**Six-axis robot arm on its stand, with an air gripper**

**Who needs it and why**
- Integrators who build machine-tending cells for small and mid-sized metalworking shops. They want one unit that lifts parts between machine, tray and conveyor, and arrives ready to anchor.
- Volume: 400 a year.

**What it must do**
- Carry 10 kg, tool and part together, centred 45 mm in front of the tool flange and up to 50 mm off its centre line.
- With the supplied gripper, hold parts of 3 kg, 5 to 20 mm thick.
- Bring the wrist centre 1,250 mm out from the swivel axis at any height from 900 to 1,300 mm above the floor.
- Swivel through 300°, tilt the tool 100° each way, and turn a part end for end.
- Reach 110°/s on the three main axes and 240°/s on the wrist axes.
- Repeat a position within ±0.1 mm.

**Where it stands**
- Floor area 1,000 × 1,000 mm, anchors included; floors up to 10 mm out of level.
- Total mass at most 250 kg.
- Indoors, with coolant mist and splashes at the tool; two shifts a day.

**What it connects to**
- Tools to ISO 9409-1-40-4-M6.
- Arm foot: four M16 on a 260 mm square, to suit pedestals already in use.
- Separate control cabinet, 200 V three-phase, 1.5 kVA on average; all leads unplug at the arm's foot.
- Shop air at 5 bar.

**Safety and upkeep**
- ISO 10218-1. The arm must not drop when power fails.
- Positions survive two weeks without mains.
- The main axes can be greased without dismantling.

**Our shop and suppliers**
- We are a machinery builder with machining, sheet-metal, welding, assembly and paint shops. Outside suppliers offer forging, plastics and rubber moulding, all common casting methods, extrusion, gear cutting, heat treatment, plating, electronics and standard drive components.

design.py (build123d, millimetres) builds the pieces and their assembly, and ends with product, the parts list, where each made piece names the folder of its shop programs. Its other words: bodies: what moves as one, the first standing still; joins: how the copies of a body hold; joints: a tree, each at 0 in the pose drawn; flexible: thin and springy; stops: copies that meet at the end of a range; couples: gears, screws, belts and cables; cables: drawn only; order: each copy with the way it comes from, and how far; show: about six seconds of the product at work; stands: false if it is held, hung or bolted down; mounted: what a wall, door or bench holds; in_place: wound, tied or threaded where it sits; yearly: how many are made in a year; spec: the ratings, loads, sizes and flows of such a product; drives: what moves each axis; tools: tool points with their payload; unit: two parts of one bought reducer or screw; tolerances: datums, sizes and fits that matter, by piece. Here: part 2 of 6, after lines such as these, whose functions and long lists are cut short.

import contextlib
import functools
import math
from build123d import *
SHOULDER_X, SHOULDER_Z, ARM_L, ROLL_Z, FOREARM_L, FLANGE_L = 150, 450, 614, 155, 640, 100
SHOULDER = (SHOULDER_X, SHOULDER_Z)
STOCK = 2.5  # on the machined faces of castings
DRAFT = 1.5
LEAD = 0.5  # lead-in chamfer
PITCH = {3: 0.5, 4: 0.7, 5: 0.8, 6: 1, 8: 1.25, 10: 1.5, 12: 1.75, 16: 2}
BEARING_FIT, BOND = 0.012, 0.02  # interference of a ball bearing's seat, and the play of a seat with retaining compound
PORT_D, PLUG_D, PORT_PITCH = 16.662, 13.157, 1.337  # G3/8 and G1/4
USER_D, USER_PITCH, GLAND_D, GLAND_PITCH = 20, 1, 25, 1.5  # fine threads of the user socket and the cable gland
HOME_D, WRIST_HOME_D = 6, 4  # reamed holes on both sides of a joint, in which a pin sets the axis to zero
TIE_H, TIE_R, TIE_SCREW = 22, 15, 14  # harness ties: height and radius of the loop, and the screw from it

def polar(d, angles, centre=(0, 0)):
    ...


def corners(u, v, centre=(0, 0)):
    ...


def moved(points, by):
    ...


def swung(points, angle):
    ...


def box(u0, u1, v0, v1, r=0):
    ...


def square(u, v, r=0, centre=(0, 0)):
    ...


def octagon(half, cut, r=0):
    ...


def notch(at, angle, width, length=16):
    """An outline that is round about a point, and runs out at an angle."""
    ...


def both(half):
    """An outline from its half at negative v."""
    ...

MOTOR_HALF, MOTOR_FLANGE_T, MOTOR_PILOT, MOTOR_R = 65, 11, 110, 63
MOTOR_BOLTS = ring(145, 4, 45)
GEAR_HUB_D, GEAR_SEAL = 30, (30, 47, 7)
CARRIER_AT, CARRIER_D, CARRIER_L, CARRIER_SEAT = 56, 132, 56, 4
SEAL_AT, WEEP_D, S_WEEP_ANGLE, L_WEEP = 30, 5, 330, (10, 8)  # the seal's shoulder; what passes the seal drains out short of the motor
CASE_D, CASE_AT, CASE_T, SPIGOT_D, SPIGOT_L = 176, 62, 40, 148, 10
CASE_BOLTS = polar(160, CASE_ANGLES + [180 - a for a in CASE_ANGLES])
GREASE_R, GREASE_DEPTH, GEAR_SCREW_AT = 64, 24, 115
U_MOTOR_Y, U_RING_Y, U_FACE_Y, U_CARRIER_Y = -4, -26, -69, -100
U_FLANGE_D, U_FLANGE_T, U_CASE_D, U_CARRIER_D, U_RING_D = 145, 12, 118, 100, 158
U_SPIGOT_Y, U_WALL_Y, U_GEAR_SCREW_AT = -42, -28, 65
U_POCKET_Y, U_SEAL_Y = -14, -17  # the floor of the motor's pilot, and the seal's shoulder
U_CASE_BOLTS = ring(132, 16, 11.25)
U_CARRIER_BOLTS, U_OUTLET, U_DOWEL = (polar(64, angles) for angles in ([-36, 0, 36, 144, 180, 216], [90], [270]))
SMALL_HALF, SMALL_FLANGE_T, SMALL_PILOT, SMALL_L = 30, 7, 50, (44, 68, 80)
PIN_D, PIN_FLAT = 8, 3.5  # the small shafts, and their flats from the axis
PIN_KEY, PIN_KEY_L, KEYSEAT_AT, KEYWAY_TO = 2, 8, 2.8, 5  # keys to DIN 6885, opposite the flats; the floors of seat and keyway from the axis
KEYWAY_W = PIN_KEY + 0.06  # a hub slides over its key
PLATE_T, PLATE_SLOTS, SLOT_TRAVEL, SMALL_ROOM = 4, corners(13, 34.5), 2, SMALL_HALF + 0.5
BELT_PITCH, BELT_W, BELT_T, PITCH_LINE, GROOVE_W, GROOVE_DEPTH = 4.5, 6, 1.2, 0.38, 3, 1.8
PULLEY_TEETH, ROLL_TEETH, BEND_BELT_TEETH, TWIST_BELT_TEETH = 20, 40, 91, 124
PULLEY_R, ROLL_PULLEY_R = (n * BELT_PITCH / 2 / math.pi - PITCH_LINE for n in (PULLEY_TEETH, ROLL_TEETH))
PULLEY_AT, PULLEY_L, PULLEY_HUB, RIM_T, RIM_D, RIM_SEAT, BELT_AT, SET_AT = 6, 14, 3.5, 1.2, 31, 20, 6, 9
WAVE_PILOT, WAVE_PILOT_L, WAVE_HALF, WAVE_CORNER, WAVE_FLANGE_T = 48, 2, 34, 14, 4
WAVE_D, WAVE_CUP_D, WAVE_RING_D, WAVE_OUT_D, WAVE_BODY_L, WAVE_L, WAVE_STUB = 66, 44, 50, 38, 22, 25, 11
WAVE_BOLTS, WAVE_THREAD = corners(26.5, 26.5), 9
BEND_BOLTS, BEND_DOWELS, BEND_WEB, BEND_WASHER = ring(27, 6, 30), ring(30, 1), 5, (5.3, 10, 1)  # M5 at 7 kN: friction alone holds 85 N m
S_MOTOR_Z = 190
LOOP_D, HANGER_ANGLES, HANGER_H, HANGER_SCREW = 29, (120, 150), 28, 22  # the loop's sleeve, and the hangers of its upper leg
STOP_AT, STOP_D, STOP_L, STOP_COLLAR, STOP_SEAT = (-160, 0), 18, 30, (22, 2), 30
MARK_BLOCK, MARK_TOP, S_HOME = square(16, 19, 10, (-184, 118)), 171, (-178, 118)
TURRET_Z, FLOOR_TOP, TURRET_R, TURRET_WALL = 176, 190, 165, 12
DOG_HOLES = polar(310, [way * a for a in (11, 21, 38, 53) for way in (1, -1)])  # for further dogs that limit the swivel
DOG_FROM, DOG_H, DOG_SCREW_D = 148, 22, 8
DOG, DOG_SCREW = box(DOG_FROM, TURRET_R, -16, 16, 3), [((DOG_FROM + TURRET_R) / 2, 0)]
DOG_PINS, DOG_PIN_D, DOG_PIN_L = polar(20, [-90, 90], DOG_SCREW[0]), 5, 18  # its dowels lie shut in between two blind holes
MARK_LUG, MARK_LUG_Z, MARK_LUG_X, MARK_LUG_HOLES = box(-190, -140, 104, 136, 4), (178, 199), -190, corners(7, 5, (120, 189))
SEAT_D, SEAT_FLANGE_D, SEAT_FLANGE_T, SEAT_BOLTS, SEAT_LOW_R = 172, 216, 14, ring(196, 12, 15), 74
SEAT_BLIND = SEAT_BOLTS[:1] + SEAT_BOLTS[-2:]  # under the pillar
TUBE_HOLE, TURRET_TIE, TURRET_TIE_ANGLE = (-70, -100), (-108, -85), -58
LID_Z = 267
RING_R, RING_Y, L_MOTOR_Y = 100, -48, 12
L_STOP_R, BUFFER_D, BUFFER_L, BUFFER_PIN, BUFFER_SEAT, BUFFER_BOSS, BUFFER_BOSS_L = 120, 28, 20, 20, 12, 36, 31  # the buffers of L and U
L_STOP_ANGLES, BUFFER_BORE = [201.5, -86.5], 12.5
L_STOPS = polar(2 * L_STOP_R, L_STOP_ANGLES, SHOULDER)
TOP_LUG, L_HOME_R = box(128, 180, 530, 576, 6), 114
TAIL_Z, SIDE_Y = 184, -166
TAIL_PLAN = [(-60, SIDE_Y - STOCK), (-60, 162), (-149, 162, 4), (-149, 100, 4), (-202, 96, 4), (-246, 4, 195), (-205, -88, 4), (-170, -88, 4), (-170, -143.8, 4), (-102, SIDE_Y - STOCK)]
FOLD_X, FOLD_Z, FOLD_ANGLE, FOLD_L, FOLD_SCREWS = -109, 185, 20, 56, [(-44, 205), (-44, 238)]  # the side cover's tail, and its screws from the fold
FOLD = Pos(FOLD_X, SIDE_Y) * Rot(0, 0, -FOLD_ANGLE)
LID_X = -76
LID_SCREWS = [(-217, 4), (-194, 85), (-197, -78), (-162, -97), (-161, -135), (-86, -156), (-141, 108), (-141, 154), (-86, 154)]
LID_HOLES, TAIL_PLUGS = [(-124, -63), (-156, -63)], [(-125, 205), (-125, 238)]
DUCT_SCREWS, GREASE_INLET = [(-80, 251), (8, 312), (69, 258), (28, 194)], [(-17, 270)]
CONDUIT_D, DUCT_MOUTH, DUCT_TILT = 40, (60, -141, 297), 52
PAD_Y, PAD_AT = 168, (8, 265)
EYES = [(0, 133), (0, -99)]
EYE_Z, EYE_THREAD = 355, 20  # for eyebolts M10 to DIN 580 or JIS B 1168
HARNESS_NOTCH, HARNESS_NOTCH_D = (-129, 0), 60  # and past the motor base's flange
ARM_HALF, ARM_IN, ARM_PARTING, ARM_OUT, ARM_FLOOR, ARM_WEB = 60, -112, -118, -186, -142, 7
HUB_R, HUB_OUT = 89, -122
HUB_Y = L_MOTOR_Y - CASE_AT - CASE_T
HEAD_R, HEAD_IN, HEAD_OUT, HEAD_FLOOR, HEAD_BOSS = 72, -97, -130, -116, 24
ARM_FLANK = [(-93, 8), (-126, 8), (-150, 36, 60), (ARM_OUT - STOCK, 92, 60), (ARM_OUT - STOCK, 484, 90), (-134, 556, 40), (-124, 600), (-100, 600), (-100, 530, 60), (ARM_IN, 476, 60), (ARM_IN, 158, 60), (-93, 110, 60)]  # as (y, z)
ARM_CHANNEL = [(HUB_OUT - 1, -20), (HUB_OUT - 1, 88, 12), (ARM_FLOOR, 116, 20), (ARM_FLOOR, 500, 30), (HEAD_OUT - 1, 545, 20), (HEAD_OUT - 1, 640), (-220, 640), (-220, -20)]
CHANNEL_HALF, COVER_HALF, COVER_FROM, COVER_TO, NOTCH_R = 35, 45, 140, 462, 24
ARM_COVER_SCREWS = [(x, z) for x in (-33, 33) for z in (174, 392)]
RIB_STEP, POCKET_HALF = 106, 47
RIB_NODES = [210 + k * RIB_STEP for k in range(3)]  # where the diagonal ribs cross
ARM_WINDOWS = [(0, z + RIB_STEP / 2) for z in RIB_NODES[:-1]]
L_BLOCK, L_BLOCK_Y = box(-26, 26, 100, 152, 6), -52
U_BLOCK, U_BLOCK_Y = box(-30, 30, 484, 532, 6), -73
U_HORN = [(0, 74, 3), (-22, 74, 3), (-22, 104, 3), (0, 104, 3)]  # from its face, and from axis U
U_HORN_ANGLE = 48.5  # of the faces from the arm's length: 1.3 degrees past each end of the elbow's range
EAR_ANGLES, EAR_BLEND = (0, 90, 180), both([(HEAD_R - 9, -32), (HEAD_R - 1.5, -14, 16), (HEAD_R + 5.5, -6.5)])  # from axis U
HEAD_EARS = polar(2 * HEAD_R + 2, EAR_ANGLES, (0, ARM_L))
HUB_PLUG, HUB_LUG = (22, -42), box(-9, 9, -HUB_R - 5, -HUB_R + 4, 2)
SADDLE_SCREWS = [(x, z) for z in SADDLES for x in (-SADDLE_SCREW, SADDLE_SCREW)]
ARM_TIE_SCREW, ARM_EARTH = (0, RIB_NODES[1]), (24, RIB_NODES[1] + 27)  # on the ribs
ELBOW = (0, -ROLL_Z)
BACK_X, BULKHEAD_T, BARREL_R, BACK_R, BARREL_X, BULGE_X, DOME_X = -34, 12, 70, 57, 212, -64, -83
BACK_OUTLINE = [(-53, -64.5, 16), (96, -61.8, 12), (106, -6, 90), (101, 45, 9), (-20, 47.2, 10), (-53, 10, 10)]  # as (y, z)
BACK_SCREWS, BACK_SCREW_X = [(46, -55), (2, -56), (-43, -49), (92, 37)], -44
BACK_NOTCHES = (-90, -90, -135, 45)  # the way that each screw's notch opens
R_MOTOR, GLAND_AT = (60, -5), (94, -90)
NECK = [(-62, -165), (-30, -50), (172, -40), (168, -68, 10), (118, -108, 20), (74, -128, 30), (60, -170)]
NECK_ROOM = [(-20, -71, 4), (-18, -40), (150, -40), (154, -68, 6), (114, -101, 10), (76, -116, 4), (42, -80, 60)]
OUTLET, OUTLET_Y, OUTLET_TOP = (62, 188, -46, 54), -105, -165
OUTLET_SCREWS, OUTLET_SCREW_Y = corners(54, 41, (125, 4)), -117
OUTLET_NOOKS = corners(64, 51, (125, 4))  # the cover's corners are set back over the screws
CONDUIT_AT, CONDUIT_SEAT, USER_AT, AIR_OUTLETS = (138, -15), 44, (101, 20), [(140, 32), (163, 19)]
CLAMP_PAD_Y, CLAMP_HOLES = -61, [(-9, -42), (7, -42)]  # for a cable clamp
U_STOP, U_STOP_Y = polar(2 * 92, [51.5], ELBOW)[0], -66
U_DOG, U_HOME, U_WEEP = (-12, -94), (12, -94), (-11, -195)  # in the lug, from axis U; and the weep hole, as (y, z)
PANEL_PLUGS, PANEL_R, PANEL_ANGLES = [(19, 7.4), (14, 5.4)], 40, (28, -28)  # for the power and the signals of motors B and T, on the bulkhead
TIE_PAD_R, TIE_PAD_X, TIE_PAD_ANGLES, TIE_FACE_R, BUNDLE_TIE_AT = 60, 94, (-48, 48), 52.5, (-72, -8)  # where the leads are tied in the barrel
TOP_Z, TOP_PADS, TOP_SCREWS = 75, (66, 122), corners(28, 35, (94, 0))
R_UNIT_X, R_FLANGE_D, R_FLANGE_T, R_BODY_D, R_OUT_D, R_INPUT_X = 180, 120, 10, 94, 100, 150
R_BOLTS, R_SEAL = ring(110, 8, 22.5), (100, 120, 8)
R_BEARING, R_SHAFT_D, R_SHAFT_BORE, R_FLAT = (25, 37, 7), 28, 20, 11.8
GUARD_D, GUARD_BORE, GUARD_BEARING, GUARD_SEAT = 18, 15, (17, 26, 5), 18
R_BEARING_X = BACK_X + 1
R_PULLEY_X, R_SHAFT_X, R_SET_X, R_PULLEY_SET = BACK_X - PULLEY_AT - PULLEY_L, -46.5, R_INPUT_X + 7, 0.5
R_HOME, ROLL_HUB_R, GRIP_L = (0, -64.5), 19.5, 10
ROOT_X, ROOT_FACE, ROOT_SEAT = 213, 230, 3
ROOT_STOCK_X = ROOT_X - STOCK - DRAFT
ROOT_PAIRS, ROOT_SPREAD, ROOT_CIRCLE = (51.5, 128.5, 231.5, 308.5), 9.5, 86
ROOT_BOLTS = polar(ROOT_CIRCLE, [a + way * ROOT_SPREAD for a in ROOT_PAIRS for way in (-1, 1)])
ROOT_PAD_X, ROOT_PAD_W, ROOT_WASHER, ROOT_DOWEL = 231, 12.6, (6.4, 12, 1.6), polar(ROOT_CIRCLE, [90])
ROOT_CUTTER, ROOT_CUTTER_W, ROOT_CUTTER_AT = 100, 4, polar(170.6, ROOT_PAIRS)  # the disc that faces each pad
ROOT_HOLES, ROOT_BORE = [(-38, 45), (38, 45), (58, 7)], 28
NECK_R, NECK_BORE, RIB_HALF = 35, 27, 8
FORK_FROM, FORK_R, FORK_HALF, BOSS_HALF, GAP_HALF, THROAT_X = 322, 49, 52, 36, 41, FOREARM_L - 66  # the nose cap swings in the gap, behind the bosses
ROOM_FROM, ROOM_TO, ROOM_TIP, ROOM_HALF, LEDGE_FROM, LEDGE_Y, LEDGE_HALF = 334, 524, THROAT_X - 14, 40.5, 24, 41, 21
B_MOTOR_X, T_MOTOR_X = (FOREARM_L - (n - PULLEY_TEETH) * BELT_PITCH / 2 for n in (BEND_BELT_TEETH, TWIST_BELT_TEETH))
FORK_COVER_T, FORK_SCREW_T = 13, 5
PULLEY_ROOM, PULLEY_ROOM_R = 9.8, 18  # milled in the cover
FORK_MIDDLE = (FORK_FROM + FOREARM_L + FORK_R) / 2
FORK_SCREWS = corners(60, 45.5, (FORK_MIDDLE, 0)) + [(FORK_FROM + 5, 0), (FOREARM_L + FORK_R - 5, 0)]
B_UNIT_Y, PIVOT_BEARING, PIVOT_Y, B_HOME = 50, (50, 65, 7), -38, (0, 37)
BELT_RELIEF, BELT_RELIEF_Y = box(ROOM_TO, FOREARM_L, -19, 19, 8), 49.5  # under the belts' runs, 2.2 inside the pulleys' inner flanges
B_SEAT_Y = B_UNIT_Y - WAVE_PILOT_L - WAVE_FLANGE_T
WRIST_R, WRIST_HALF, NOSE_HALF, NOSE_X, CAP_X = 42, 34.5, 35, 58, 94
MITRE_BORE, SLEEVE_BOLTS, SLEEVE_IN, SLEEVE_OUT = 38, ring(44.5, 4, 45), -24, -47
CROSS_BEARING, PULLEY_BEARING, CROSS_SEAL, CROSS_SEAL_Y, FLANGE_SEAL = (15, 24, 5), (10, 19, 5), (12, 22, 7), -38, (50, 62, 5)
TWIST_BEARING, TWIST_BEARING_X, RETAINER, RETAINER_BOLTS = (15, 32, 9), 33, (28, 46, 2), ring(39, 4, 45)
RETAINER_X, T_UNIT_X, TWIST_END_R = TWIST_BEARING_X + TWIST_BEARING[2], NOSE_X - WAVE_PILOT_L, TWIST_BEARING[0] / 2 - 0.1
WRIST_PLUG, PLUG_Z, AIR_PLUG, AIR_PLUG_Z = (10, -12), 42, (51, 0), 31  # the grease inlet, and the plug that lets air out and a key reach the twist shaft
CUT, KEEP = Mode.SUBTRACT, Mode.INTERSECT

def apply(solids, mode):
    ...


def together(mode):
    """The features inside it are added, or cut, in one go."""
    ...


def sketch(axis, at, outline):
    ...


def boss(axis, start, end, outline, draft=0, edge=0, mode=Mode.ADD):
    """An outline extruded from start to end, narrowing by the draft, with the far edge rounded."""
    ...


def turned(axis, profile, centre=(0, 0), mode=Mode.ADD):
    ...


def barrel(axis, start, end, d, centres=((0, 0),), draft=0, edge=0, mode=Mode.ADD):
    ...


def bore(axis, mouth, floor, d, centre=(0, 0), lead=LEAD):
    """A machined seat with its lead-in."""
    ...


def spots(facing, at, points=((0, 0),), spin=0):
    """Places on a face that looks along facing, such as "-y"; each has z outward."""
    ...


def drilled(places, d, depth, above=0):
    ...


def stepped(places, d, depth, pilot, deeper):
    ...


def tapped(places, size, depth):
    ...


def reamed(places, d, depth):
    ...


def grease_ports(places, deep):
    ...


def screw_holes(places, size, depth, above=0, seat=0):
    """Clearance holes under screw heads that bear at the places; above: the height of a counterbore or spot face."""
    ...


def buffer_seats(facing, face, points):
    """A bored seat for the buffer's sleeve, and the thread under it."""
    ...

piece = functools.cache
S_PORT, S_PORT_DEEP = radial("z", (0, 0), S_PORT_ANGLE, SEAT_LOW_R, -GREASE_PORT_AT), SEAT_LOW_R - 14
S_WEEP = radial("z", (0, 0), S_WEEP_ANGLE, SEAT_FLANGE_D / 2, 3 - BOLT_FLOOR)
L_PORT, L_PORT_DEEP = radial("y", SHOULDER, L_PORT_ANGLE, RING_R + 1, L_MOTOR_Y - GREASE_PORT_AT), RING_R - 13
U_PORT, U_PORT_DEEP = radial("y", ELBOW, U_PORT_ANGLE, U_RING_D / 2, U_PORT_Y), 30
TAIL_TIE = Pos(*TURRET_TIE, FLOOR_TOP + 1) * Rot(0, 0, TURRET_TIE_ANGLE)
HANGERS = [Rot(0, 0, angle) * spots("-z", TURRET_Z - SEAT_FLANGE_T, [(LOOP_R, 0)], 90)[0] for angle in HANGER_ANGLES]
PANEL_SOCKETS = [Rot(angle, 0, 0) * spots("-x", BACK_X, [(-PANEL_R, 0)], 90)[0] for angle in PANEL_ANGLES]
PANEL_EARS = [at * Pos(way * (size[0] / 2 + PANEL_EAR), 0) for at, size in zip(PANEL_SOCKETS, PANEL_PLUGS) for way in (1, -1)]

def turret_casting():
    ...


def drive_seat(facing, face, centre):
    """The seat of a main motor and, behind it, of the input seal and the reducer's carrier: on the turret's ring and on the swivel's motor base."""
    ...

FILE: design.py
@piece
def make_turret():
    with BuildPart() as turret:
        add(turret_casting())
        with together(CUT):
            barrel("z", TURRET_Z, TURRET_Z - 5, 2 * TURRET_R + 4, mode=CUT)
            bore("z", TURRET_Z, FLOOR_TOP + 10, SEAT_D, lead=1)
            drilled(spots("-z", TURRET_Z, [at for at in SEAT_BOLTS if at not in SEAT_BLIND]), 8, FLOOR_TOP + 9 - TURRET_Z)
            tapped(spots("-z", TURRET_Z, SEAT_BLIND), 8, 18)
            drilled(spots("-z", TURRET_Z, DOG_HOLES), 6.8, 14)
            drilled(spots("-z", TURRET_Z, DOG_SCREW), DOG_SCREW_D, 14)
            reamed(spots("-z", TURRET_Z, DOG_PINS), DOG_PIN_D, DOG_PIN_L / 2 + 0.5)
            drilled(spots("-z", MARK_LUG_Z[0], [S_HOME]), HOME_D, 22)
            tapped(spots("-x", MARK_LUG_X, MARK_LUG_HOLES), 3, 5)  # for a zeroing sensor
            drilled(spots("+y", TAIL_PLAN[1][1], TAIL_PLUGS), 5, 7)
            boss("z", LID_Z, LID_Z + STOCK + 0.01, box(-240, LID_X + 1, -180, 180), mode=CUT)
            tapped(spots("+z", LID_Z, LID_SCREWS), 5, 10)
            boss("y", SIDE_Y, SIDE_Y - 10, box(-120, 100, 170, 340), mode=CUT)
            tapped(spots("-y", SIDE_Y, DUCT_SCREWS), 5, 10)
            apply([FOLD * Solid.extrude(sketch("y", 0, box(-70, 10, TAIL_Z - 1, LID_Z + 5)), (0, -6, 0))], CUT)
            drilled([FOLD * at for at in spots("-y", 0, FOLD_SCREWS)], 5, 8)
            barrel("y", RING_Y, RING_Y - 4, 2 * RING_R, [SHOULDER], mode=CUT)
            barrel("y", RING_Y, RING_Y - 4, BUFFER_BOSS + 1, L_STOPS, mode=CUT)
            buffer_seats("-y", RING_Y, L_STOPS)
            drilled(spots("-y", RING_Y, [(SHOULDER_X, SHOULDER_Z + L_HOME_R)]), HOME_D, 30)
            boss("y", L_MOTOR_Y, L_MOTOR_Y + 4, moved(octagon(MOTOR_HALF + 2, 15, 12), SHOULDER), mode=CUT)
            drive_seat("+y", L_MOTOR_Y, SHOULDER)
            tapped(spots("+y", PAD_Y, corners(58, 32, PAD_AT)), 8, 12)
            for eye in EYES:
                boss("z", EYE_Z, EYE_Z + STOCK + 0.01, square(18.5, 16.5, 6, eye), mode=CUT)
            tapped(spots("+z", EYE_Z, EYES), 10, EYE_THREAD)
            tapped([TAIL_TIE * Pos(TIE_SCREW, 0)], 4, 7)
            drilled(spots("-z", TURRET_Z, [TUBE_HOLE]), 9, 18)  # for the grease tube
        grease_ports([L_PORT], L_PORT_DEEP)
    return turret.part


def arm_pockets():
    """The pockets between the crossed ribs of the arm's inner face."""
    across, along, half = 7.5, 8.5, RIB_STEP / 2  # half a rib, measured across and along the arm
    sides = [[(way * across, z, 6), (way * POCKET_HALF, z - half + along, 6), (way * POCKET_HALF, z + half - along, 6)] for z in RIB_NODES for way in (1, -1)]
    diamonds = [[(0, z - half + along, 8), (POCKET_HALF - across, z, 8), (0, z + half - along, 8), (across - POCKET_HALF, z, 8)] for _, z in ARM_WINDOWS]
    ends = [[(0, z + way * along, 6), (-34, z + way * 47, 6), (34, z + way * 47, 6)] for z, way in ((RIB_NODES[0], -1), (RIB_NODES[-1], 1))]
    return sides + diamonds + ends


def elbow_horn(side):
    """The outline of a horn that the elbow's buffer meets."""
    s, c = math.sin(math.radians(U_HORN_ANGLE)), math.cos(math.radians(U_HORN_ANGLE))
    return [(side * (r * s + t * c), ARM_L - r * c + t * s, corner) for t, r, corner in U_HORN]


@piece
def arm_casting():
    top = (0, ARM_L)
    with BuildPart() as arm:
        boss("y", ARM_PARTING, ARM_OUT - 10, box(-ARM_HALF, ARM_HALF, 0, ARM_L), DRAFT)
        boss("y", ARM_PARTING, HUB_Y + 5, box(-ARM_HALF, ARM_HALF, 0, ARM_L), DRAFT)
        boss("x", -80, 80, ARM_FLANK, mode=KEEP)
        fillet([e for e in arm.edges() if abs(e.center().X) > 50 and e.bounding_box().size.Z > 2 and e.center().Y < ARM_PARTING - 6.5 and 10 < e.center().Z < 590], 5)
        with BuildPart(mode=CUT):
            boss("y", -220, HUB_OUT + 4, box(-CHANNEL_HALF - 3, CHANNEL_HALF + 3, -20, 640), 2)
            boss("x", -80, 80, ARM_CHANNEL, mode=KEEP)
            barrel("y", ARM_FLOOR + 2, ARM_OUT - 12, 22, [(x * 1.05, z) for x, z in ARM_COVER_SCREWS], 2, mode=CUT)
        with together(Mode.ADD):
            turned("y", [(0, HUB_Y + STOCK), (HUB_R - 0.8, HUB_Y + STOCK), (HUB_R, ARM_PARTING), (HUB_R - 0.2, HUB_OUT - 1, 2), (0, HUB_OUT - 1)])
            turned("y", [(0, HEAD_IN + STOCK), (HEAD_R - 0.6, HEAD_IN + STOCK), (HEAD_R, ARM_PARTING), (HEAD_R - 0.4, HEAD_OUT, 3), (0, HEAD_OUT)], top)
            for ear in HEAD_EARS:
                turned("y", [(0, HEAD_IN - 4), (8.5, HEAD_IN - 4, 2), (9, ARM_PARTING), (8.6, HEAD_OUT + 1, 2), (0, HEAD_OUT + 1)], ear)
            for angle in EAR_ANGLES:
                for end in (HEAD_IN - 6, HEAD_OUT + 3):
                    boss("y", ARM_PARTING, end, moved(swung(EAR_BLEND, angle), top), DRAFT)
            for lug, end in ((HUB_LUG, HUB_Y - 4), (elbow_horn(1), U_BLOCK_Y), (elbow_horn(-1), U_BLOCK_Y)):
                boss("y", ARM_PARTING, end, lug, DRAFT)
                boss("y", ARM_PARTING, ARM_PARTING - 3, lug, DRAFT)
            boss("y", ARM_PARTING, L_BLOCK_Y, L_BLOCK, DRAFT, 3)
            boss("y", ARM_PARTING, U_BLOCK_Y, U_BLOCK, DRAFT, 3)
        with together(CUT):
            for pocket in arm_pockets():
                boss("y", ARM_IN + 2, ARM_FLOOR + ARM_WEB, pocket, 3, 3, CUT)
            barrel("y", ARM_IN, ARM_FLOOR - 5, 26, ARM_WINDOWS, 3, mode=CUT)
            step = HUB_Y - SPIGOT_L + 2
            turned("y", [(0, HUB_Y + 5), (SPIGOT_D / 2 - 2, HUB_Y + 5), (SPIGOT_D / 2 - 2.5, step), (GREASE_R + 0.5, step), (GREASE_R, HUB_Y - GREASE_DEPTH, 3), (0, HUB_Y - GREASE_DEPTH)], mode=CUT)
            turned("y", [(0, HEAD_OUT - 12), (U_CARRIER_D / 2 - 1.5, HEAD_OUT - 12), (U_CARRIER_D / 2 - 2.5, HEAD_FLOOR - 3 - STOCK), (0, HEAD_FLOOR - 3 - STOCK)], top, CUT)
    return arm.part


@piece
def make_lower_arm():
    top = (0, ARM_L)
    with BuildPart() as arm:
        add(arm_casting())
        with together(CUT):
            barrel("y", HUB_Y, HUB_Y + 5, 2 * HUB_R + 2, mode=CUT)
            bore("y", HUB_Y, HUB_Y - SPIGOT_L - 0.5, SPIGOT_D, lead=1)
            screw_holes(spots("-y", HUB_OUT, CASE_BOLTS), 6, 34, 3)
            drilled(spots("-y", HUB_OUT, [HUB_PLUG]), 11, 0, 3)
            drilled(spots("-y", HUB_OUT, [HUB_PLUG]), 6, 10)
            barrel("y", HEAD_IN, HEAD_IN + 5, 2 * HEAD_R + 2, [top], mode=CUT)
            bore("y", HEAD_IN, U_CARRIER_Y, U_CARRIER_D, top)
            turned("y", [(0, HEAD_FLOOR - 3), (HEAD_BOSS / 2, HEAD_FLOOR - 3), (HEAD_BOSS / 2, HEAD_FLOOR), (U_CARRIER_D / 2, HEAD_FLOOR), (U_CARRIER_D / 2, HEAD_OUT - 12), (0, HEAD_OUT - 12)], top, CUT)
            stepped(spots("-y", HEAD_FLOOR, moved(U_OUTLET, top)), 6, 10, 6 - PITCH[6], U_CARRIER_Y - HEAD_FLOOR)  # the grease outlet of reducer U
            reamed(spots("+y", L_BLOCK_Y, [(0, L_HOME_R)]) + spots("+y", U_BLOCK_Y, moved([U_HOME], top)), HOME_D, 10)
            screw_holes(spots("-y", HEAD_FLOOR, moved(U_CARRIER_BOLTS, top)), 10, 18)
            reamed(spots("+y", U_CARRIER_Y, moved(U_DOWEL, top)), 8, 9)
            tapped(spots("-y", HEAD_OUT, HEAD_EARS), 6, 12)
            boss("y", ARM_OUT, ARM_OUT - 10, box(-80, 80, 0, ARM_L), mode=CUT)
            tapped(spots("-y", ARM_OUT, ARM_COVER_SCREWS), 5, 10)
            tapped(spots("-y", ARM_FLOOR, [ARM_TIE_SCREW, ARM_EARTH]), 4, 8)
            drilled(spots("-y", ARM_FLOOR, SADDLE_SCREWS), 4, ARM_WEB + 0.5)
    return arm.part


@piece
def elbow_room():
    """The inside of barrel, bulge, neck and outlet box, all one room."""
    inner = BACK_X + BULKHEAD_T
    with BuildPart() as room:
        turned("x", [(0, inner), (BACK_R - 7, inner, 4), (BACK_R - 6, 50, 10), (BARREL_R - 8, 68, 10), (BARREL_R - 8, R_UNIT_X - 18, 4), (R_BODY_D / 2 - 2, R_UNIT_X - 18), (R_BODY_D / 2 - 2, R_UNIT_X + STOCK),
                     (R_FLANGE_D / 2 - STOCK, R_UNIT_X + STOCK), (R_FLANGE_D / 2 - STOCK, BARREL_X + 8), (0, BARREL_X + 8)])
        boss("x", inner, 60, [(10, -55, 4), (91, -55, 8), (99, -6, 80), (92, 37, 8), (10, 37, 4)], 0, 3)
        boss("x", inner + 1, BACK_X - 8, square(SMALL_HALF + 1, SMALL_ROOM - 2, 3, R_MOTOR))
        boss("y", -46, -12, NECK_ROOM)
        boss("y", -53, -40, box(76, 146, -72, -36, 6))
        boss("y", -30, OUTLET_Y - 8, box(OUTLET[0] + 7, R_UNIT_X - 18, OUTLET[2] + 7, OUTLET[3] - 7, 8))
        barrel("y", OUTLET_Y + 20, OUTLET_Y - 10, 16, OUTLET_SCREWS, mode=CUT)
        barrel("z", TOP_Z - 22, TOP_Z, 16, TOP_SCREWS, mode=CUT)
        apply([Rot(angle, 0, 0) * Solid.extrude(sketch("y", TIE_PAD_R, square(12, 18, 3, (TIE_PAD_X, 0))), (0, 5, 0)) for angle in TIE_PAD_ANGLES], CUT)  # flats for the ties
        barrel("x", inner + 1, BACK_X - 8, 28)
    return room.part


@piece
def elbow_casting():
    with BuildPart() as elbow:
        turned("x", [(0, BACK_X - STOCK), (BACK_R, BACK_X - STOCK), (BACK_R + 1.5, 44, 12), (BARREL_R - 1, 60, 12), (BARREL_R, BARREL_X + STOCK), (0, BARREL_X + STOCK)])
        with BuildPart():  # the bulge runs out into the barrel
            boss("y", 20, 100, box(50, 116, -51, 35), DRAFT)
            boss("z", -60, 40, [(56, 20), (56, 96), (67, 96, 10), (109, 53), (109, 20)], mode=KEEP)
        with BuildPart():  # pads for the valve plate
            for x in TOP_PADS:
                boss("z", 36, TOP_Z + STOCK + 1, square(12.4, 44.4, 8, (x, 0)))
            with BuildPart(mode=KEEP):
                for x in TOP_PADS:
                    for y in (45, -45):
                        boss("y", 0, y, box(x - 12.3, x + 12.3, 30, TOP_Z + STOCK + 0.9), 1.1)
        with together(Mode.ADD):
            boss("x", BACK_X - STOCK, 68, BACK_OUTLINE, 0.5, 7)
            barrel("y", 90, 108, 34, [(30, -6)], 5, 2)
            boss("y", -30, -61, NECK, DRAFT, 4)
            boss("y", -30, U_MOTOR_Y - 1, NECK, DRAFT, 4)
            turned("y", [(0, U_FACE_Y - STOCK), (U_RING_D / 2 - 1.2, U_FACE_Y - STOCK), (U_RING_D / 2, U_RING_Y, 4), (0, U_RING_Y)], ELBOW)
            boss("y", U_RING_Y - 14, U_MOTOR_Y + STOCK, square(MOTOR_HALF + 2, MOTOR_HALF + 2, 14, ELBOW), DRAFT)
            boss("y", -30, U_FACE_Y + 1, moved([(-72, 20), (-78, 72, 8), (-28, 70)], ELBOW), DRAFT, 2)  # lifting ear
            boss("y", -48, U_FACE_Y + 2, moved(box(-23, 23, -107, -70, 5), ELBOW), DRAFT, 2)  # lug for a limit dog
            boss("y", OUTLET_Y - STOCK, -40, box(*OUTLET, 14), -1)
            boss("y", -48, CLAMP_PAD_Y, moved(box(-8, 24, -8, 8, 7.5), CLAMP_HOLES[0]), 3)
        add(elbow_room(), mode=CUT)
        barrel("y", U_STOP_Y + BUFFER_BOSS_L, U_STOP_Y - STOCK, BUFFER_BOSS, [U_STOP], DRAFT)
        turned("y", [(0, 5), (MOTOR_PILOT / 2 - STOCK, 5), (MOTOR_PILOT / 2 - STOCK, U_POCKET_Y + STOCK), (13, U_POCKET_Y + STOCK), (13, U_WALL_Y), (52, U_WALL_Y, 3), (52.5, U_SPIGOT_Y - 2), (U_CASE_D / 2 - STOCK, U_SPIGOT_Y - 2),
                     (U_CASE_D / 2 - STOCK, U_FACE_Y + U_FLANGE_T - STOCK), (U_FLANGE_D / 2 - STOCK, U_FACE_Y + U_FLANGE_T - STOCK), (U_FLANGE_D / 2 - STOCK, U_FACE_Y - 8), (0, U_FACE_Y - 8)], ELBOW, CUT)
    return elbow.part


def panel_window(size):
    return square(size[0] / 2 + 1, size[1] / 2 + 1, 2.5)


@piece
def make_elbow_housing():
    seat = U_FACE_Y + U_FLANGE_T
    with BuildPart() as elbow:
        add(elbow_casting())
        with together(CUT):
            boss("x", BACK_X, BACK_X - 5, box(-58, 120, -66, 70), mode=CUT)
            bore("x", BACK_X, R_BEARING_X + R_BEARING[2], R_BEARING[1] + BOND)
            barrel("x", BACK_X, BACK_X + BULKHEAD_T + 1, R_BEARING[1] - 4, mode=CUT)
            tapped(spots("-x", BACK_X, BACK_SCREWS), 4, 8)
            boss("x", BACK_X, BACK_X + BULKHEAD_T + 0.5, square(SMALL_HALF + 3, SMALL_ROOM, 3, R_MOTOR), mode=CUT)  # motor R slides here
            drilled(spots("-x", BACK_X, moved(PLATE_SLOTS, R_MOTOR)), 4, BULKHEAD_T + 0.5)
            apply([at * Solid.extrude(sketch("z", 0, panel_window(size)), (0, 0, -BULKHEAD_T - 0.5)) for at, size in zip(PANEL_SOCKETS, PANEL_PLUGS)], CUT)
            tapped(PANEL_EARS, 3, 7.5)
            barrel("x", BARREL_X, BARREL_X + 5, 2 * BARREL_R + 2, mode=CUT)
            bore("x", BARREL_X, R_UNIT_X, R_FLANGE_D, lead=1)
            bore("x", R_UNIT_X, R_UNIT_X - 18.5, R_BODY_D + 0.5)
            tapped(spots("+x", R_UNIT_X, R_BOLTS), 5, 12)
            barrel("y", U_FACE_Y, U_FACE_Y - 5, U_RING_D + 2, [ELBOW], mode=CUT)
            barrel("y", U_FACE_Y, seat, U_FLANGE_D + 1, [ELBOW], mode=CUT)
            bore("y", seat, U_SPIGOT_Y + 0.5, U_CASE_D, ELBOW, 1)
            tapped(spots("-y", seat, moved(U_CASE_BOLTS, ELBOW)), 6, 15)
            boss("y", U_MOTOR_Y, U_MOTOR_Y + 4, square(MOTOR_HALF + 2, MOTOR_HALF + 2, 14, ELBOW), mode=CUT)
            bore("y", U_MOTOR_Y, U_POCKET_Y, MOTOR_PILOT, ELBOW)
            bore("y", U_WALL_Y, U_SEAL_Y, GEAR_SEAL[1], ELBOW)
            drilled(spots("-x", -MOTOR_HALF - 2, [U_WEEP]), WEEP_D, 33)
            barrel("y", U_STOP_Y, U_STOP_Y - 6, BUFFER_D + 3, [U_STOP], mode=CUT)
            buffer_seats("-y", U_STOP_Y, [U_STOP])
            reamed(spots("+x", BARREL_X, [R_HOME]), WRIST_HOME_D, 8)
            barrel("y", U_MOTOR_Y, U_WALL_Y - 1, GEAR_HUB_D + 4, [ELBOW], mode=CUT)
            tapped(spots("+y", U_MOTOR_Y, moved(MOTOR_BOLTS, ELBOW)), 8, 16)
            drilled(spots("+y", U_MOTOR_Y - 2, [GLAND_AT]), 34, 0, 3)
            drilled(spots("+y", U_MOTOR_Y - 2, [GLAND_AT]), GLAND_D, 7)
            drilled(spots("-y", U_FACE_Y, moved([(-68, 59)], ELBOW)), 9, 42)
            drilled(spots("-y", U_FACE_Y, moved([U_DOG, U_HOME], ELBOW)), HOME_D, 24)
            boss("y", OUTLET_Y, OUTLET_Y - 5, box(50, 200, -60, 70), mode=CUT)
            tapped(spots("-y", OUTLET_Y, OUTLET_SCREWS), 5, 11)
            tapped(spots("-y", CLAMP_PAD_Y, CLAMP_HOLES), 5, 8)
            boss("z", TOP_Z, TOP_Z + 5, box(40, 150, -50, 50), mode=CUT)
            tapped(spots("+z", TOP_Z, TOP_SCREWS), 6, 13)
            grease_ports([U_PORT], U_PORT_DEEP)
    return elbow.part

@piece
def rear_cover_room():
    """The room of belt R and of the harness's turn, with the print of its core."""
    rim, outline = BACK_X + STOCK, [(-48, -59.5, 12), (92, -57, 8), (101.5, -6, 86), (96, 40.2, 8), (-18, 42.2, 6), (-48, 8, 6)]
    with BuildPart() as room:
        boss("x", rim, BULGE_X + 4.5, outline, 4, 3)
        turned("x", [(0, rim), (BACK_R - 4.5, rim), (BACK_R - 7.5, DOME_X + 10, 4), (20, DOME_X + 4.5, 150), (0, DOME_X + 4.5)])
        barrel("x", DOME_X, rim + 1, 21, BACK_SCREWS, 2.5, mode=CUT)
        extrude(room.faces().sort_by(Axis.X)[-1], 3)
    return room.part


@piece
def rear_cover_casting():
    with BuildPart() as cover:
        boss("x", BACK_X + STOCK, BULGE_X, BACK_OUTLINE, 4, 6)
        turned("x", [(0, BACK_X + STOCK), (BACK_R, BACK_X + STOCK), (BACK_R - 3, DOME_X + 6, 7), (20, DOME_X, 150), (0, DOME_X)])
        add(rear_cover_room(), mode=CUT)
    return cover.part


@piece
def make_rear_cover():
    with BuildPart() as cover:
        add(rear_cover_casting())
        with together(CUT):
            boss("x", BACK_X, BACK_X + 10, square(150, 150), mode=CUT)
            screw_holes(spots("-x", BACK_SCREW_X, BACK_SCREWS), 4, 12)
            for at, angle in zip(BACK_SCREWS, BACK_NOTCHES):  # the heads lie in notches, open to the rim
                boss("x", BACK_SCREW_X, DOME_X - 1, notch(at, angle, 10), mode=CUT)
    return cover.part


@piece
def outlet_cover_room():
    """With the print of its core."""
    with BuildPart() as room:
        boss("y", OUTLET_Y + STOCK, OUTLET_TOP + 6, box(OUTLET[0] + 5, OUTLET[1] - 5, OUTLET[2] + 5, OUTLET[3] - 5, 10), 3, 4)
        for nook in OUTLET_NOOKS:
            boss("y", OUTLET_Y + 8, OUTLET_TOP - 5, square(20.5, 20.5, 10, nook), -DRAFT, mode=CUT)
        extrude(room.faces().sort_by(Axis.Y)[-1], 3)
    return room.part


@piece
def outlet_cover_casting():
    with BuildPart() as cover:
        boss("y", OUTLET_Y + STOCK, OUTLET_TOP - 1.5, box(*OUTLET, 14), 3, 8)
        barrel("y", OUTLET_TOP + 4, OUTLET_TOP - 14, CONDUIT_D + 12, [CONDUIT_AT], 3, 2)
        for nook in OUTLET_NOOKS:
            boss("y", OUTLET_SCREW_Y - 1.5, OUTLET_TOP - 5, square(17, 17, 7, nook), -DRAFT, mode=CUT)
        add(outlet_cover_room(), mode=CUT)
        barrel("y", OUTLET_TOP + 8, OUTLET_TOP - 16, CONDUIT_D - 3, [CONDUIT_AT], 2, mode=CUT)
    return cover.part


@piece
def make_outlet_cover():
    with BuildPart() as cover:
        add(outlet_cover_casting())
        with together(CUT):
            boss("y", OUTLET_Y, OUTLET_Y + 10, box(0, 250, -100, 100), mode=CUT)
            screw_holes(spots("-y", OUTLET_SCREW_Y, OUTLET_SCREWS), 5, 14, 3, 10)
            barrel("y", OUTLET_TOP + 8, OUTLET_TOP - 16, CONDUIT_SEAT, [CONDUIT_AT], mode=CUT)
            for points, d, seat in ((AIR_OUTLETS, PORT_D, 23), ([USER_AT], USER_D, 34)):
                drilled(spots("-y", OUTLET_TOP, points), seat, 0, 3)
                drilled(spots("-y", OUTLET_TOP, points), d, 7)
    return cover.part


def fork_outline(inset=0, x=0):
    return box(FORK_FROM + inset - x, FOREARM_L + FORK_R - inset - x, inset - FORK_R, FORK_R - inset, FORK_R - inset)


def fork_gap():
    tip = FOREARM_L + 80
    return both([(tip, -60), (THROAT_X - 55, -60), (THROAT_X, -10, 8)])


@piece
def forearm_room():
    """The room of motors B and T with two ledges for each, and the bore of the neck."""
    r = ROOM_HALF
    with BuildPart() as room:
        boss("y", -70, 70, both([(ROOM_FROM, -r, r - 2), (ROOM_TO, -r, 8), (ROOM_TIP, -7, 8)]))
        for x, side in ((B_MOTOR_X, 1), (T_MOTOR_X, -1)):
            for z0, z1 in ((SMALL_ROOM - 2, 50), (-50, 2 - SMALL_ROOM)):
                boss("y", side * LEDGE_FROM, side * (LEDGE_Y + STOCK), box(x - LEDGE_HALF, x + LEDGE_HALF, z0, z1, 3), mode=CUT)
        turned("x", [(0, ROOT_X - 10), (ROOT_BORE / 2, ROOT_X - 10), (ROOT_BORE / 2, ROOT_FACE), (NECK_BORE, ROOT_FACE + 12), (NECK_BORE, ROOM_FROM + 30), (0, ROOM_FROM + 30)])
        barrel("y", -70, 70, PIVOT_BEARING[1] - 2 * STOCK, [(FOREARM_L, 0)])
    return room.part


@piece
def forearm_casting():
    side = FORK_HALF + STOCK
    with BuildPart() as arm:
        boss("y", -side - 2, side + 2, fork_outline())
        boss("y", -GAP_HALF, GAP_HALF, fork_gap(), mode=CUT)
        fillet([e for e in arm.edges() if abs(abs(e.center().Y) - GAP_HALF) < 0.01 and e.geom_type == GeomType.CIRCLE and e.center().X > FOREARM_L or
                abs(abs(e.center().Y) - GAP_HALF) < 0.01 and abs(abs(e.center().Z) - FORK_R) < 0.01], 2.5)
        with together(Mode.ADD):
            for way in (1, -1):
                barrel("y", way * (side + 2), way * (FORK_HALF - 13), 11, FORK_SCREWS[:4], 2, 3)
                barrel("y", way * (GAP_HALF + 3), way * BOSS_HALF, 2 * FORK_R - 6, [(FOREARM_L, 0)], 0, 2.5)
                for z in (8, -8):
                    boss("z", 0, z, box(FOREARM_L + FORK_R - 4, FOREARM_L + FORK_R + 1.5, way * (GAP_HALF + 3), way * (FORK_HALF - 1)), 3)
            boss("y", -16, 16, box(THROAT_X - 8, THROAT_X + 4, -8, 8, 3))
        boss("x", FORK_FROM - 10, FOREARM_L + 60, [(-side - 1, 0), (-side, -55), (side, -55), (side + 1, 0), (side, 55), (-side, 55)], mode=KEEP)  # the sides' stock has the draft
        turned("x", [(0, ROOT_STOCK_X), (BARREL_R, ROOT_STOCK_X), (BARREL_R - 0.5, ROOT_FACE, 4), (NECK_R, ROOT_FACE, 2), (NECK_R - 1, FORK_FROM + 30), (0, FORK_FROM + 30)])
        for way in (1, -1):
            boss("z", 0, way * (FORK_R - 2), box(ROOT_FACE - 8, FORK_FROM + 42, -RIB_HALF - 0.8, RIB_HALF + 0.8), 1, 5)
        boss("x", ROOT_FACE - 2, FORK_FROM + 10, [(-45.3, 0), (-45, -RIB_HALF - 4, 6), (45, -RIB_HALF - 4, 6), (45.3, 0), (45, RIB_HALF + 4, 6), (-45, RIB_HALF + 4, 6)])
        along, across = polar(ROOT_CIRCLE, [ROOT_SPREAD])[0]
        pad = sketch("x", ROOT_FACE - 1, square(ROOT_PAD_W / 2, across + ROOT_PAD_W / 2, ROOT_PAD_W / 2, (along, 0)))  # under each pair of screws
        apply([Rot(angle, 0, 0) * Solid.extrude(pad, (ROOT_PAD_X + STOCK - ROOT_FACE + 1, 0, 0)) for angle in ROOT_PAIRS], Mode.ADD)
        for way in (1, -1):  # the root's stock has the draft too
            boss("y", -80, 80, [(ROOT_STOCK_X, 0), (ROOT_X - STOCK, way * 75), (ROOT_STOCK_X - 1, way * 75)], mode=CUT)
        add(forearm_room(), mode=CUT)
    return arm.part


@piece
def make_forearm():
    wrist = (FOREARM_L, 0)
    with BuildPart() as arm:
        add(forearm_casting())
        with together(CUT):
            barrel("x", ROOT_X, ROOT_STOCK_X - 1, 2 * BARREL_R + 4, mode=CUT)
            bore("x", ROOT_X, ROOT_X + ROOT_SEAT, R_OUT_D)
            barrel("x", ROOT_PAD_X, ROOT_PAD_X + ROOT_CUTTER_W, ROOT_CUTTER, ROOT_CUTTER_AT, mode=CUT)
            screw_holes(spots("+x", ROOT_PAD_X, ROOT_BOLTS), 6, ROOT_PAD_X - ROOT_X)
            reamed(spots("-x", ROOT_X + ROOT_SEAT, ROOT_DOWEL), 6, 8.5)
            drilled(spots("-x", ROOT_X, [R_HOME]), WRIST_HOME_D, ROOT_FACE - ROOT_X + 1)
            drilled(spots("-x", ROOT_X, ROOT_HOLES), 5, ROOT_FACE - ROOT_X + 1)  # tapped, for a user's cable bracket
            for facing, way, x in (("+y", 1, B_MOTOR_X), ("-y", -1, T_MOTOR_X)):
                boss("y", way * FORK_HALF, way * 60, box(FORK_FROM - 5, 720, -60, 60), mode=CUT)
                boss("y", way * BELT_RELIEF_Y, way * 60, BELT_RELIEF, mode=CUT)
                boss("y", way * LEDGE_Y, way * 50, square(LEDGE_HALF + 2, ROOM_HALF, 0, (x, 0)), mode=CUT)
                boss("y", way * (LEDGE_FROM - 1), way * 50, square(LEDGE_HALF + 1, SMALL_ROOM, 0, (x, 0)), mode=CUT)
                tapped(spots(facing, way * LEDGE_Y, moved(PLATE_SLOTS, (x, 0))), 4, 9)
                tapped(spots(facing, way * FORK_HALF, FORK_SCREWS), 4, 8.5)
            boss("y", FORK_HALF, B_SEAT_Y, square(WAVE_HALF + 0.5, WAVE_HALF + 0.5, WAVE_CORNER, wrist), mode=CUT)
            barrel("y", B_SEAT_Y, BOSS_HALF - 1, WAVE_D, [wrist], mode=CUT)
            drilled(spots("+y", B_SEAT_Y, moved(WAVE_BOLTS, wrist)), 4, B_SEAT_Y - BOSS_HALF + 0.5)
            bore("y", -FORK_HALF, 1 - BOSS_HALF, PIVOT_BEARING[1] + BOND, wrist)  # plain, so that the reducer alone sets the wrist's place
            drilled(spots("-y", -FORK_HALF, moved([B_HOME], wrist)), WRIST_HOME_D, FORK_HALF - BOSS_HALF + 1)
    return arm.part


@piece
def fork_cover_casting():
    """About its middle, with y outward from the joint face."""
    with BuildPart() as cover:
        boss("y", -STOCK, 4, fork_outline(0, FORK_MIDDLE), DRAFT)
        boss("y", 4, FORK_COVER_T, fork_outline(1, FORK_MIDDLE), 52, 8)
        barrel("y", -STOCK, FORK_SCREW_T + 1, 11, moved(FORK_SCREWS[:4], (-FORK_MIDDLE, 0)), DRAFT)
        boss("y", -STOCK - 1, PULLEY_ROOM - 1.8, fork_outline(9, FORK_MIDDLE), 28, 3, CUT)
    return cover.part


@piece
def make_fork_cover():
    with BuildPart() as cover:
        add(fork_cover_casting())
        with together(CUT):
            boss("y", 0, -10, square(250, 70), mode=CUT)
            r = PULLEY_ROOM_R
            boss("y", 0, PULLEY_ROOM, box(T_MOTOR_X - FORK_MIDDLE - r - SLOT_TRAVEL, FOREARM_L - FORK_MIDDLE + r, -r, r, r), mode=CUT)
            screw_holes(spots("+y", FORK_SCREW_T, moved(FORK_SCREWS, (-FORK_MIDDLE, 0))), 4, 6, 10)
    return cover.part


@piece
def wrist_room():
    """The room of the mitre gears."""
    with BuildPart() as room:
        mouth, web = MITRE_BORE / 2 - STOCK, B_UNIT_Y - WAVE_L - BEND_WEB - STOCK
        turned("y", [(0, -60), (mouth, -60), (mouth, -22), (30, -22, 5), (30, web, 5), (0, web)])
        turned("x", [(0, 0), (11.5, 0), (11.5, 44), (22, 46), (22, NOSE_X + 25), (0, NOSE_X + 25)])
    return room.part


@piece
def wrist_casting():
    side = WRIST_HALF + STOCK
    with BuildPart() as body:
        turned("y", [(0, -side), (WRIST_R - 0.9, -side), (WRIST_R, 0), (WRIST_R - 0.9, side), (0, side)])
        for way in (1, -1):
            boss("y", 0, way * (WRIST_HALF - 2), box(0, 52, 1 - NOSE_HALF, NOSE_HALF - 1), DRAFT, 7)
            boss("y", 0, way * side, box(47, NOSE_X + STOCK + 1, -NOSE_HALF - 1, NOSE_HALF + 1, 2), DRAFT)
            boss("y", 0, way * 16, box(-WRIST_R - 5, -30, -12, 12, 4), 3, 2)  # lug
            barrel("y", 0, 30 if way > 0 else -22, 18, [(WRIST_PLUG[0], PLUG_Z - 6)], 6 if way > 0 else DRAFT, 3)  # the grease inlet's rib
        add(wrist_room(), mode=CUT)
    return body.part


@piece
def make_wrist_body():
    out = B_UNIT_Y - WAVE_L
    with BuildPart() as body:
        add(wrist_casting())
        with together(CUT):
            for way in (1, -1):
                boss("y", way * WRIST_HALF, way * 45, square(90, 60), mode=CUT)
            boss("x", NOSE_X, NOSE_X + 10, square(60, 60), mode=CUT)
            barrel("y", WRIST_HALF, out + 2, WAVE_D + 2, mode=CUT)
            bore("y", out + 2, out, WAVE_OUT_D)
            bore("y", -WRIST_HALF, out - BEND_WEB, MITRE_BORE)
            screw_holes(spots("-y", out - BEND_WEB, BEND_BOLTS), 5, BEND_WEB + 1)
            drilled(spots("+y", out, BEND_DOWELS), 4, BEND_WEB + 1)
            tapped(spots("-y", -WRIST_HALF, SLEEVE_BOLTS), 3, 9)
            reamed(spots("-y", -WRIST_HALF, [B_HOME]), WRIST_HOME_D, 7)
            bore("x", NOSE_X, RETAINER_X, WAVE_PILOT)  # unit T's pilot and the twist bearing's seat are bored in line
            bore("x", RETAINER_X, TWIST_BEARING_X, TWIST_BEARING[1])
            barrel("x", TWIST_BEARING_X, 24, RETAINER[0], mode=CUT)
            tapped(spots("+x", RETAINER_X, RETAINER_BOLTS), 3, 7)
            tapped(spots("+x", NOSE_X, WAVE_BOLTS), 4, 9)
            for plug, deep in ((spots("+z", PLUG_Z, [WRIST_PLUG]), 16), (spots("+z", AIR_PLUG_Z, [AIR_PLUG]), 8)):
                drilled(plug, 11, 0, 8)
                drilled(plug, 6, deep)
    return body.part


# ---- Turned pieces: each profile is (radius, z), round the section.
def tube(outer, inner, z0, z1, lead=0):
    a, b = inner / 2, outer / 2
    if not lead:
        return [(a, z0), (b, z0), (b, z1), (a, z1)]
    hole = [(a + lead, z1), (a, z1 - lead), (a, z0 + lead), (a + lead, z0)] if inner else [(0, z1), (0, z0)]
    return [(b - lead, z0), (b, z0 + lead), (b, z1 - lead), (b - lead, z1)] + hole


def flat(z0, z1, at=PIN_FLAT):
    boss("z", z0, z1, box(at, at + 10, -15, 15), mode=CUT)


def key(z, mode=Mode.ADD):
    """A parallel key from z on; cut, it is its seat."""
    boss("x", -KEYSEAT_AT, -KEYSEAT_AT - PIN_KEY, box(-PIN_KEY / 2, PIN_KEY / 2, z, z + PIN_KEY_L, PIN_KEY / 2), mode=mode)


def keyway(z0, z1):
    boss("z", z0, z1, box(-KEYWAY_TO, 0, -KEYWAY_W / 2, KEYWAY_W / 2), mode=CUT)


def set_screw_hole(z, radius, size=3):
    drilled(spots("+x", radius, [(0, z)]), size, radius)


@piece
def make_motor_base():
    """Carries motor S above and the reducer's carrier below."""
    top, low, r, rim = TURRET_Z - S_MOTOR_Z, -CARRIER_AT - CARRIER_SEAT, SEAT_D / 2 - 0.05, SEAT_FLANGE_D / 2
    under = top - SEAT_FLANGE_T
    with BuildPart() as seat:
        turned("z", [(0, 0), (r - 1, 0), (r, -1), (r, top), (rim - 1, top), (rim, top - 1), (rim, under + 1), (rim - 1, under), (SEAT_LOW_R, under), (SEAT_LOW_R, low + 1), (SEAT_LOW_R - 1, low), (0, low)])
        with together(CUT):
            drive_seat("+z", 0, (0, 0))
        screw_holes(spots("-z", under, SEAT_BOLTS), 8, SEAT_FLANGE_T)
        barrel("z", under, top, HARNESS_NOTCH_D, [HARNESS_NOTCH], mode=CUT)
        tapped([Pos(0, 0, -S_MOTOR_Z) * at * Pos(0, HANGER_SCREW) for at in HANGERS], 4, 8)
        grease_ports([S_PORT], S_PORT_DEEP)
        drilled([S_WEEP], WEEP_D, rim - MOTOR_PILOT / 2 + 1)
    return seat.part


@piece
def make_stop_pin():
    """Of mild steel, pressed into the base: it bears the drive's peak torque, and takes up a crash by bending."""
    r, (collar, high) = STOP_D / 2, STOP_COLLAR
    with BuildPart() as pin:
        turned("z", [(0, -STOP_SEAT), (r - LEAD, -STOP_SEAT), (r + 0.01, LEAD - STOP_SEAT), (r + 0.01, 0), (collar / 2, 0), (collar / 2, high), (r, high), (r, STOP_L - 1), (r - 1, STOP_L), (0, STOP_L)])
    return pin.part


@piece
def make_stop_sleeve():
    """Carries a buffer, and takes its push into a seat."""
    with BuildPart() as sleeve:
        turned("z", tube(BUFFER_PIN - 0.02, BUFFER_BORE, -BUFFER_SEAT, BUFFER_L, LEAD))
    return sleeve.part


def pulley_teeth(radius, teeth, z0, z1):
    with BuildPart() as groove:
        boss("z", z0, z1, box(radius - GROOVE_DEPTH, radius + 3, -GROOVE_W / 2, GROOVE_W / 2, GROOVE_W / 2))
    add([Rot(0, 0, 360 * (k + 0.5) / teeth) * groove.part for k in range(teeth)], mode=CUT)


@piece
def make_pulley():
    """Twenty teeth of 4.5 pitch."""
    a, root, seat = PIN_D / 2, PULLEY_HUB + RIM_T, PULLEY_L - RIM_T
    with BuildPart() as pulley:
        turned("z", [(a + 0.3, 0), (6.3, 0), (6.3, PULLEY_HUB), (RIM_D / 2, PULLEY_HUB), (RIM_D / 2, root), (PULLEY_R, root), (PULLEY_R, seat), (RIM_SEAT / 2 + 0.03, seat), (RIM_SEAT / 2 + 0.03, PULLEY_L - 0.3),
                     (RIM_SEAT / 2 - 0.3, PULLEY_L), (a + 0.3, PULLEY_L), (a, PULLEY_L - 0.3), (a, 0.3)])
        pulley_teeth(PULLEY_R, PULLEY_TEETH, root, PULLEY_L)
        keyway(0, PULLEY_L)
        set_screw_hole(SET_AT, PULLEY_R + 1)
    return pulley.part


@piece
def make_pulley_rim():
    with BuildPart() as rim:
        turned("z", tube(RIM_D, RIM_SEAT, 0, RIM_T))
    return rim.part


@piece
def make_roll_pulley():
    """Forty teeth, on the hollow shaft."""
    a, hub, root = R_BEARING[0] / 2 + BEARING_FIT, BACK_X - PULLEY_AT - R_BEARING_X, PULLEY_HUB + RIM_T
    seat, floor = (GUARD_BEARING[1] - BEARING_FIT) / 2, PULLEY_L - GUARD_BEARING[2]
    with BuildPart() as pulley:
        turned("z", [(a + LEAD, hub), (14.4, hub), (14.4, hub + 2), (ROLL_HUB_R, hub + 2), (ROLL_HUB_R, root), (ROLL_PULLEY_R, root), (ROLL_PULLEY_R, PULLEY_L), (seat + 0.3, PULLEY_L), (seat, PULLEY_L - 0.3), (seat, floor),
                     (11.75, floor), (11.75, floor - 2), (a, floor - 2), (a, hub + LEAD)])
        pulley_teeth(ROLL_PULLEY_R, ROLL_TEETH, root - 1, PULLEY_L)
        set_screw_hole(R_PULLEY_SET, ROLL_HUB_R + 0.5, 4)
    return pulley.part


@piece
def make_roll_shaft():
    """Hollow, from the pulley to the wave generator."""
    a, r, b, end, bearing = R_SHAFT_BORE / 2, R_BEARING[0] / 2, R_SHAFT_D / 2, R_INPUT_X + 26, R_BEARING_X + R_BEARING[2]
    with BuildPart() as shaft:
        turned("z", [(a, R_SHAFT_X), (r - LEAD, R_SHAFT_X), (r + BEARING_FIT / 2, R_SHAFT_X + LEAD), (r + BEARING_FIT / 2, bearing), (b, bearing), (b, R_INPUT_X), (r, R_INPUT_X), (r, end - LEAD), (r - LEAD, end), (a, end)])
        flat(R_SHAFT_X, R_SHAFT_X + 10, R_FLAT)
        flat(R_SET_X - 4, R_SET_X + 4, R_FLAT)
    return shaft.part


@piece
def make_guard_tube():
    """Bonded in the reducer's output, and carried at the rear by a bearing in the pulley."""
    a, r, b, rear, front = GUARD_BORE / 2, (GUARD_BEARING[0] - BOND) / 2, GUARD_D / 2, R_PULLEY_X - 1, ROOT_X + ROOT_SEAT
    shoulder = R_PULLEY_X + GUARD_BEARING[2]
    with BuildPart() as guard:
        turned("z", [(a, rear), (r - 0.3, rear), (r, rear + 0.3), (r, shoulder), (b, shoulder), (b, front - GUARD_SEAT), (r, front - GUARD_SEAT), (r, front - 0.3), (r - 0.3, front), (a, front)])
    return guard.part


@piece
def make_pivot_sleeve():
    """The wrist's right-hand trunnion, with the bearings and the seal of the cross shaft inside."""
    z0, z1, face, r, collar = -SLEEVE_IN, -SLEEVE_OUT, WRIST_HALF, (PIVOT_BEARING[0] + BEARING_FIT) / 2, PIVOT_BEARING[2] - PIVOT_Y
    inner, outer, seal = (CROSS_BEARING[1] + BOND) / 2, (PULLEY_BEARING[1] + BOND) / 2, CROSS_SEAL[1] / 2
    inner_end, outer_end = z0 + CROSS_BEARING[2], z1 - PULLEY_BEARING[2]
    with BuildPart() as sleeve:
        turned("z", [(inner + 0.3, z0), (MITRE_BORE / 2 - LEAD, z0), (MITRE_BORE / 2 - 0.01, z0 + LEAD), (MITRE_BORE / 2 - 0.01, face), (r - LEAD, face), (r, face + LEAD), (r, collar), (r + 2, collar), (r + 2, z1),
                     (outer + 0.3, z1), (outer, z1 - 0.3), (outer, outer_end), (8, outer_end), (8, -CROSS_SEAL_Y), (seal, -CROSS_SEAL_Y), (seal, inner_end + 0.3), (seal + 0.3, inner_end), (inner, inner_end), (inner, z0 + 0.3)])
        screw_holes(spots("+z", z1, SLEEVE_BOLTS), 3, z1 - face)
    return sleeve.part
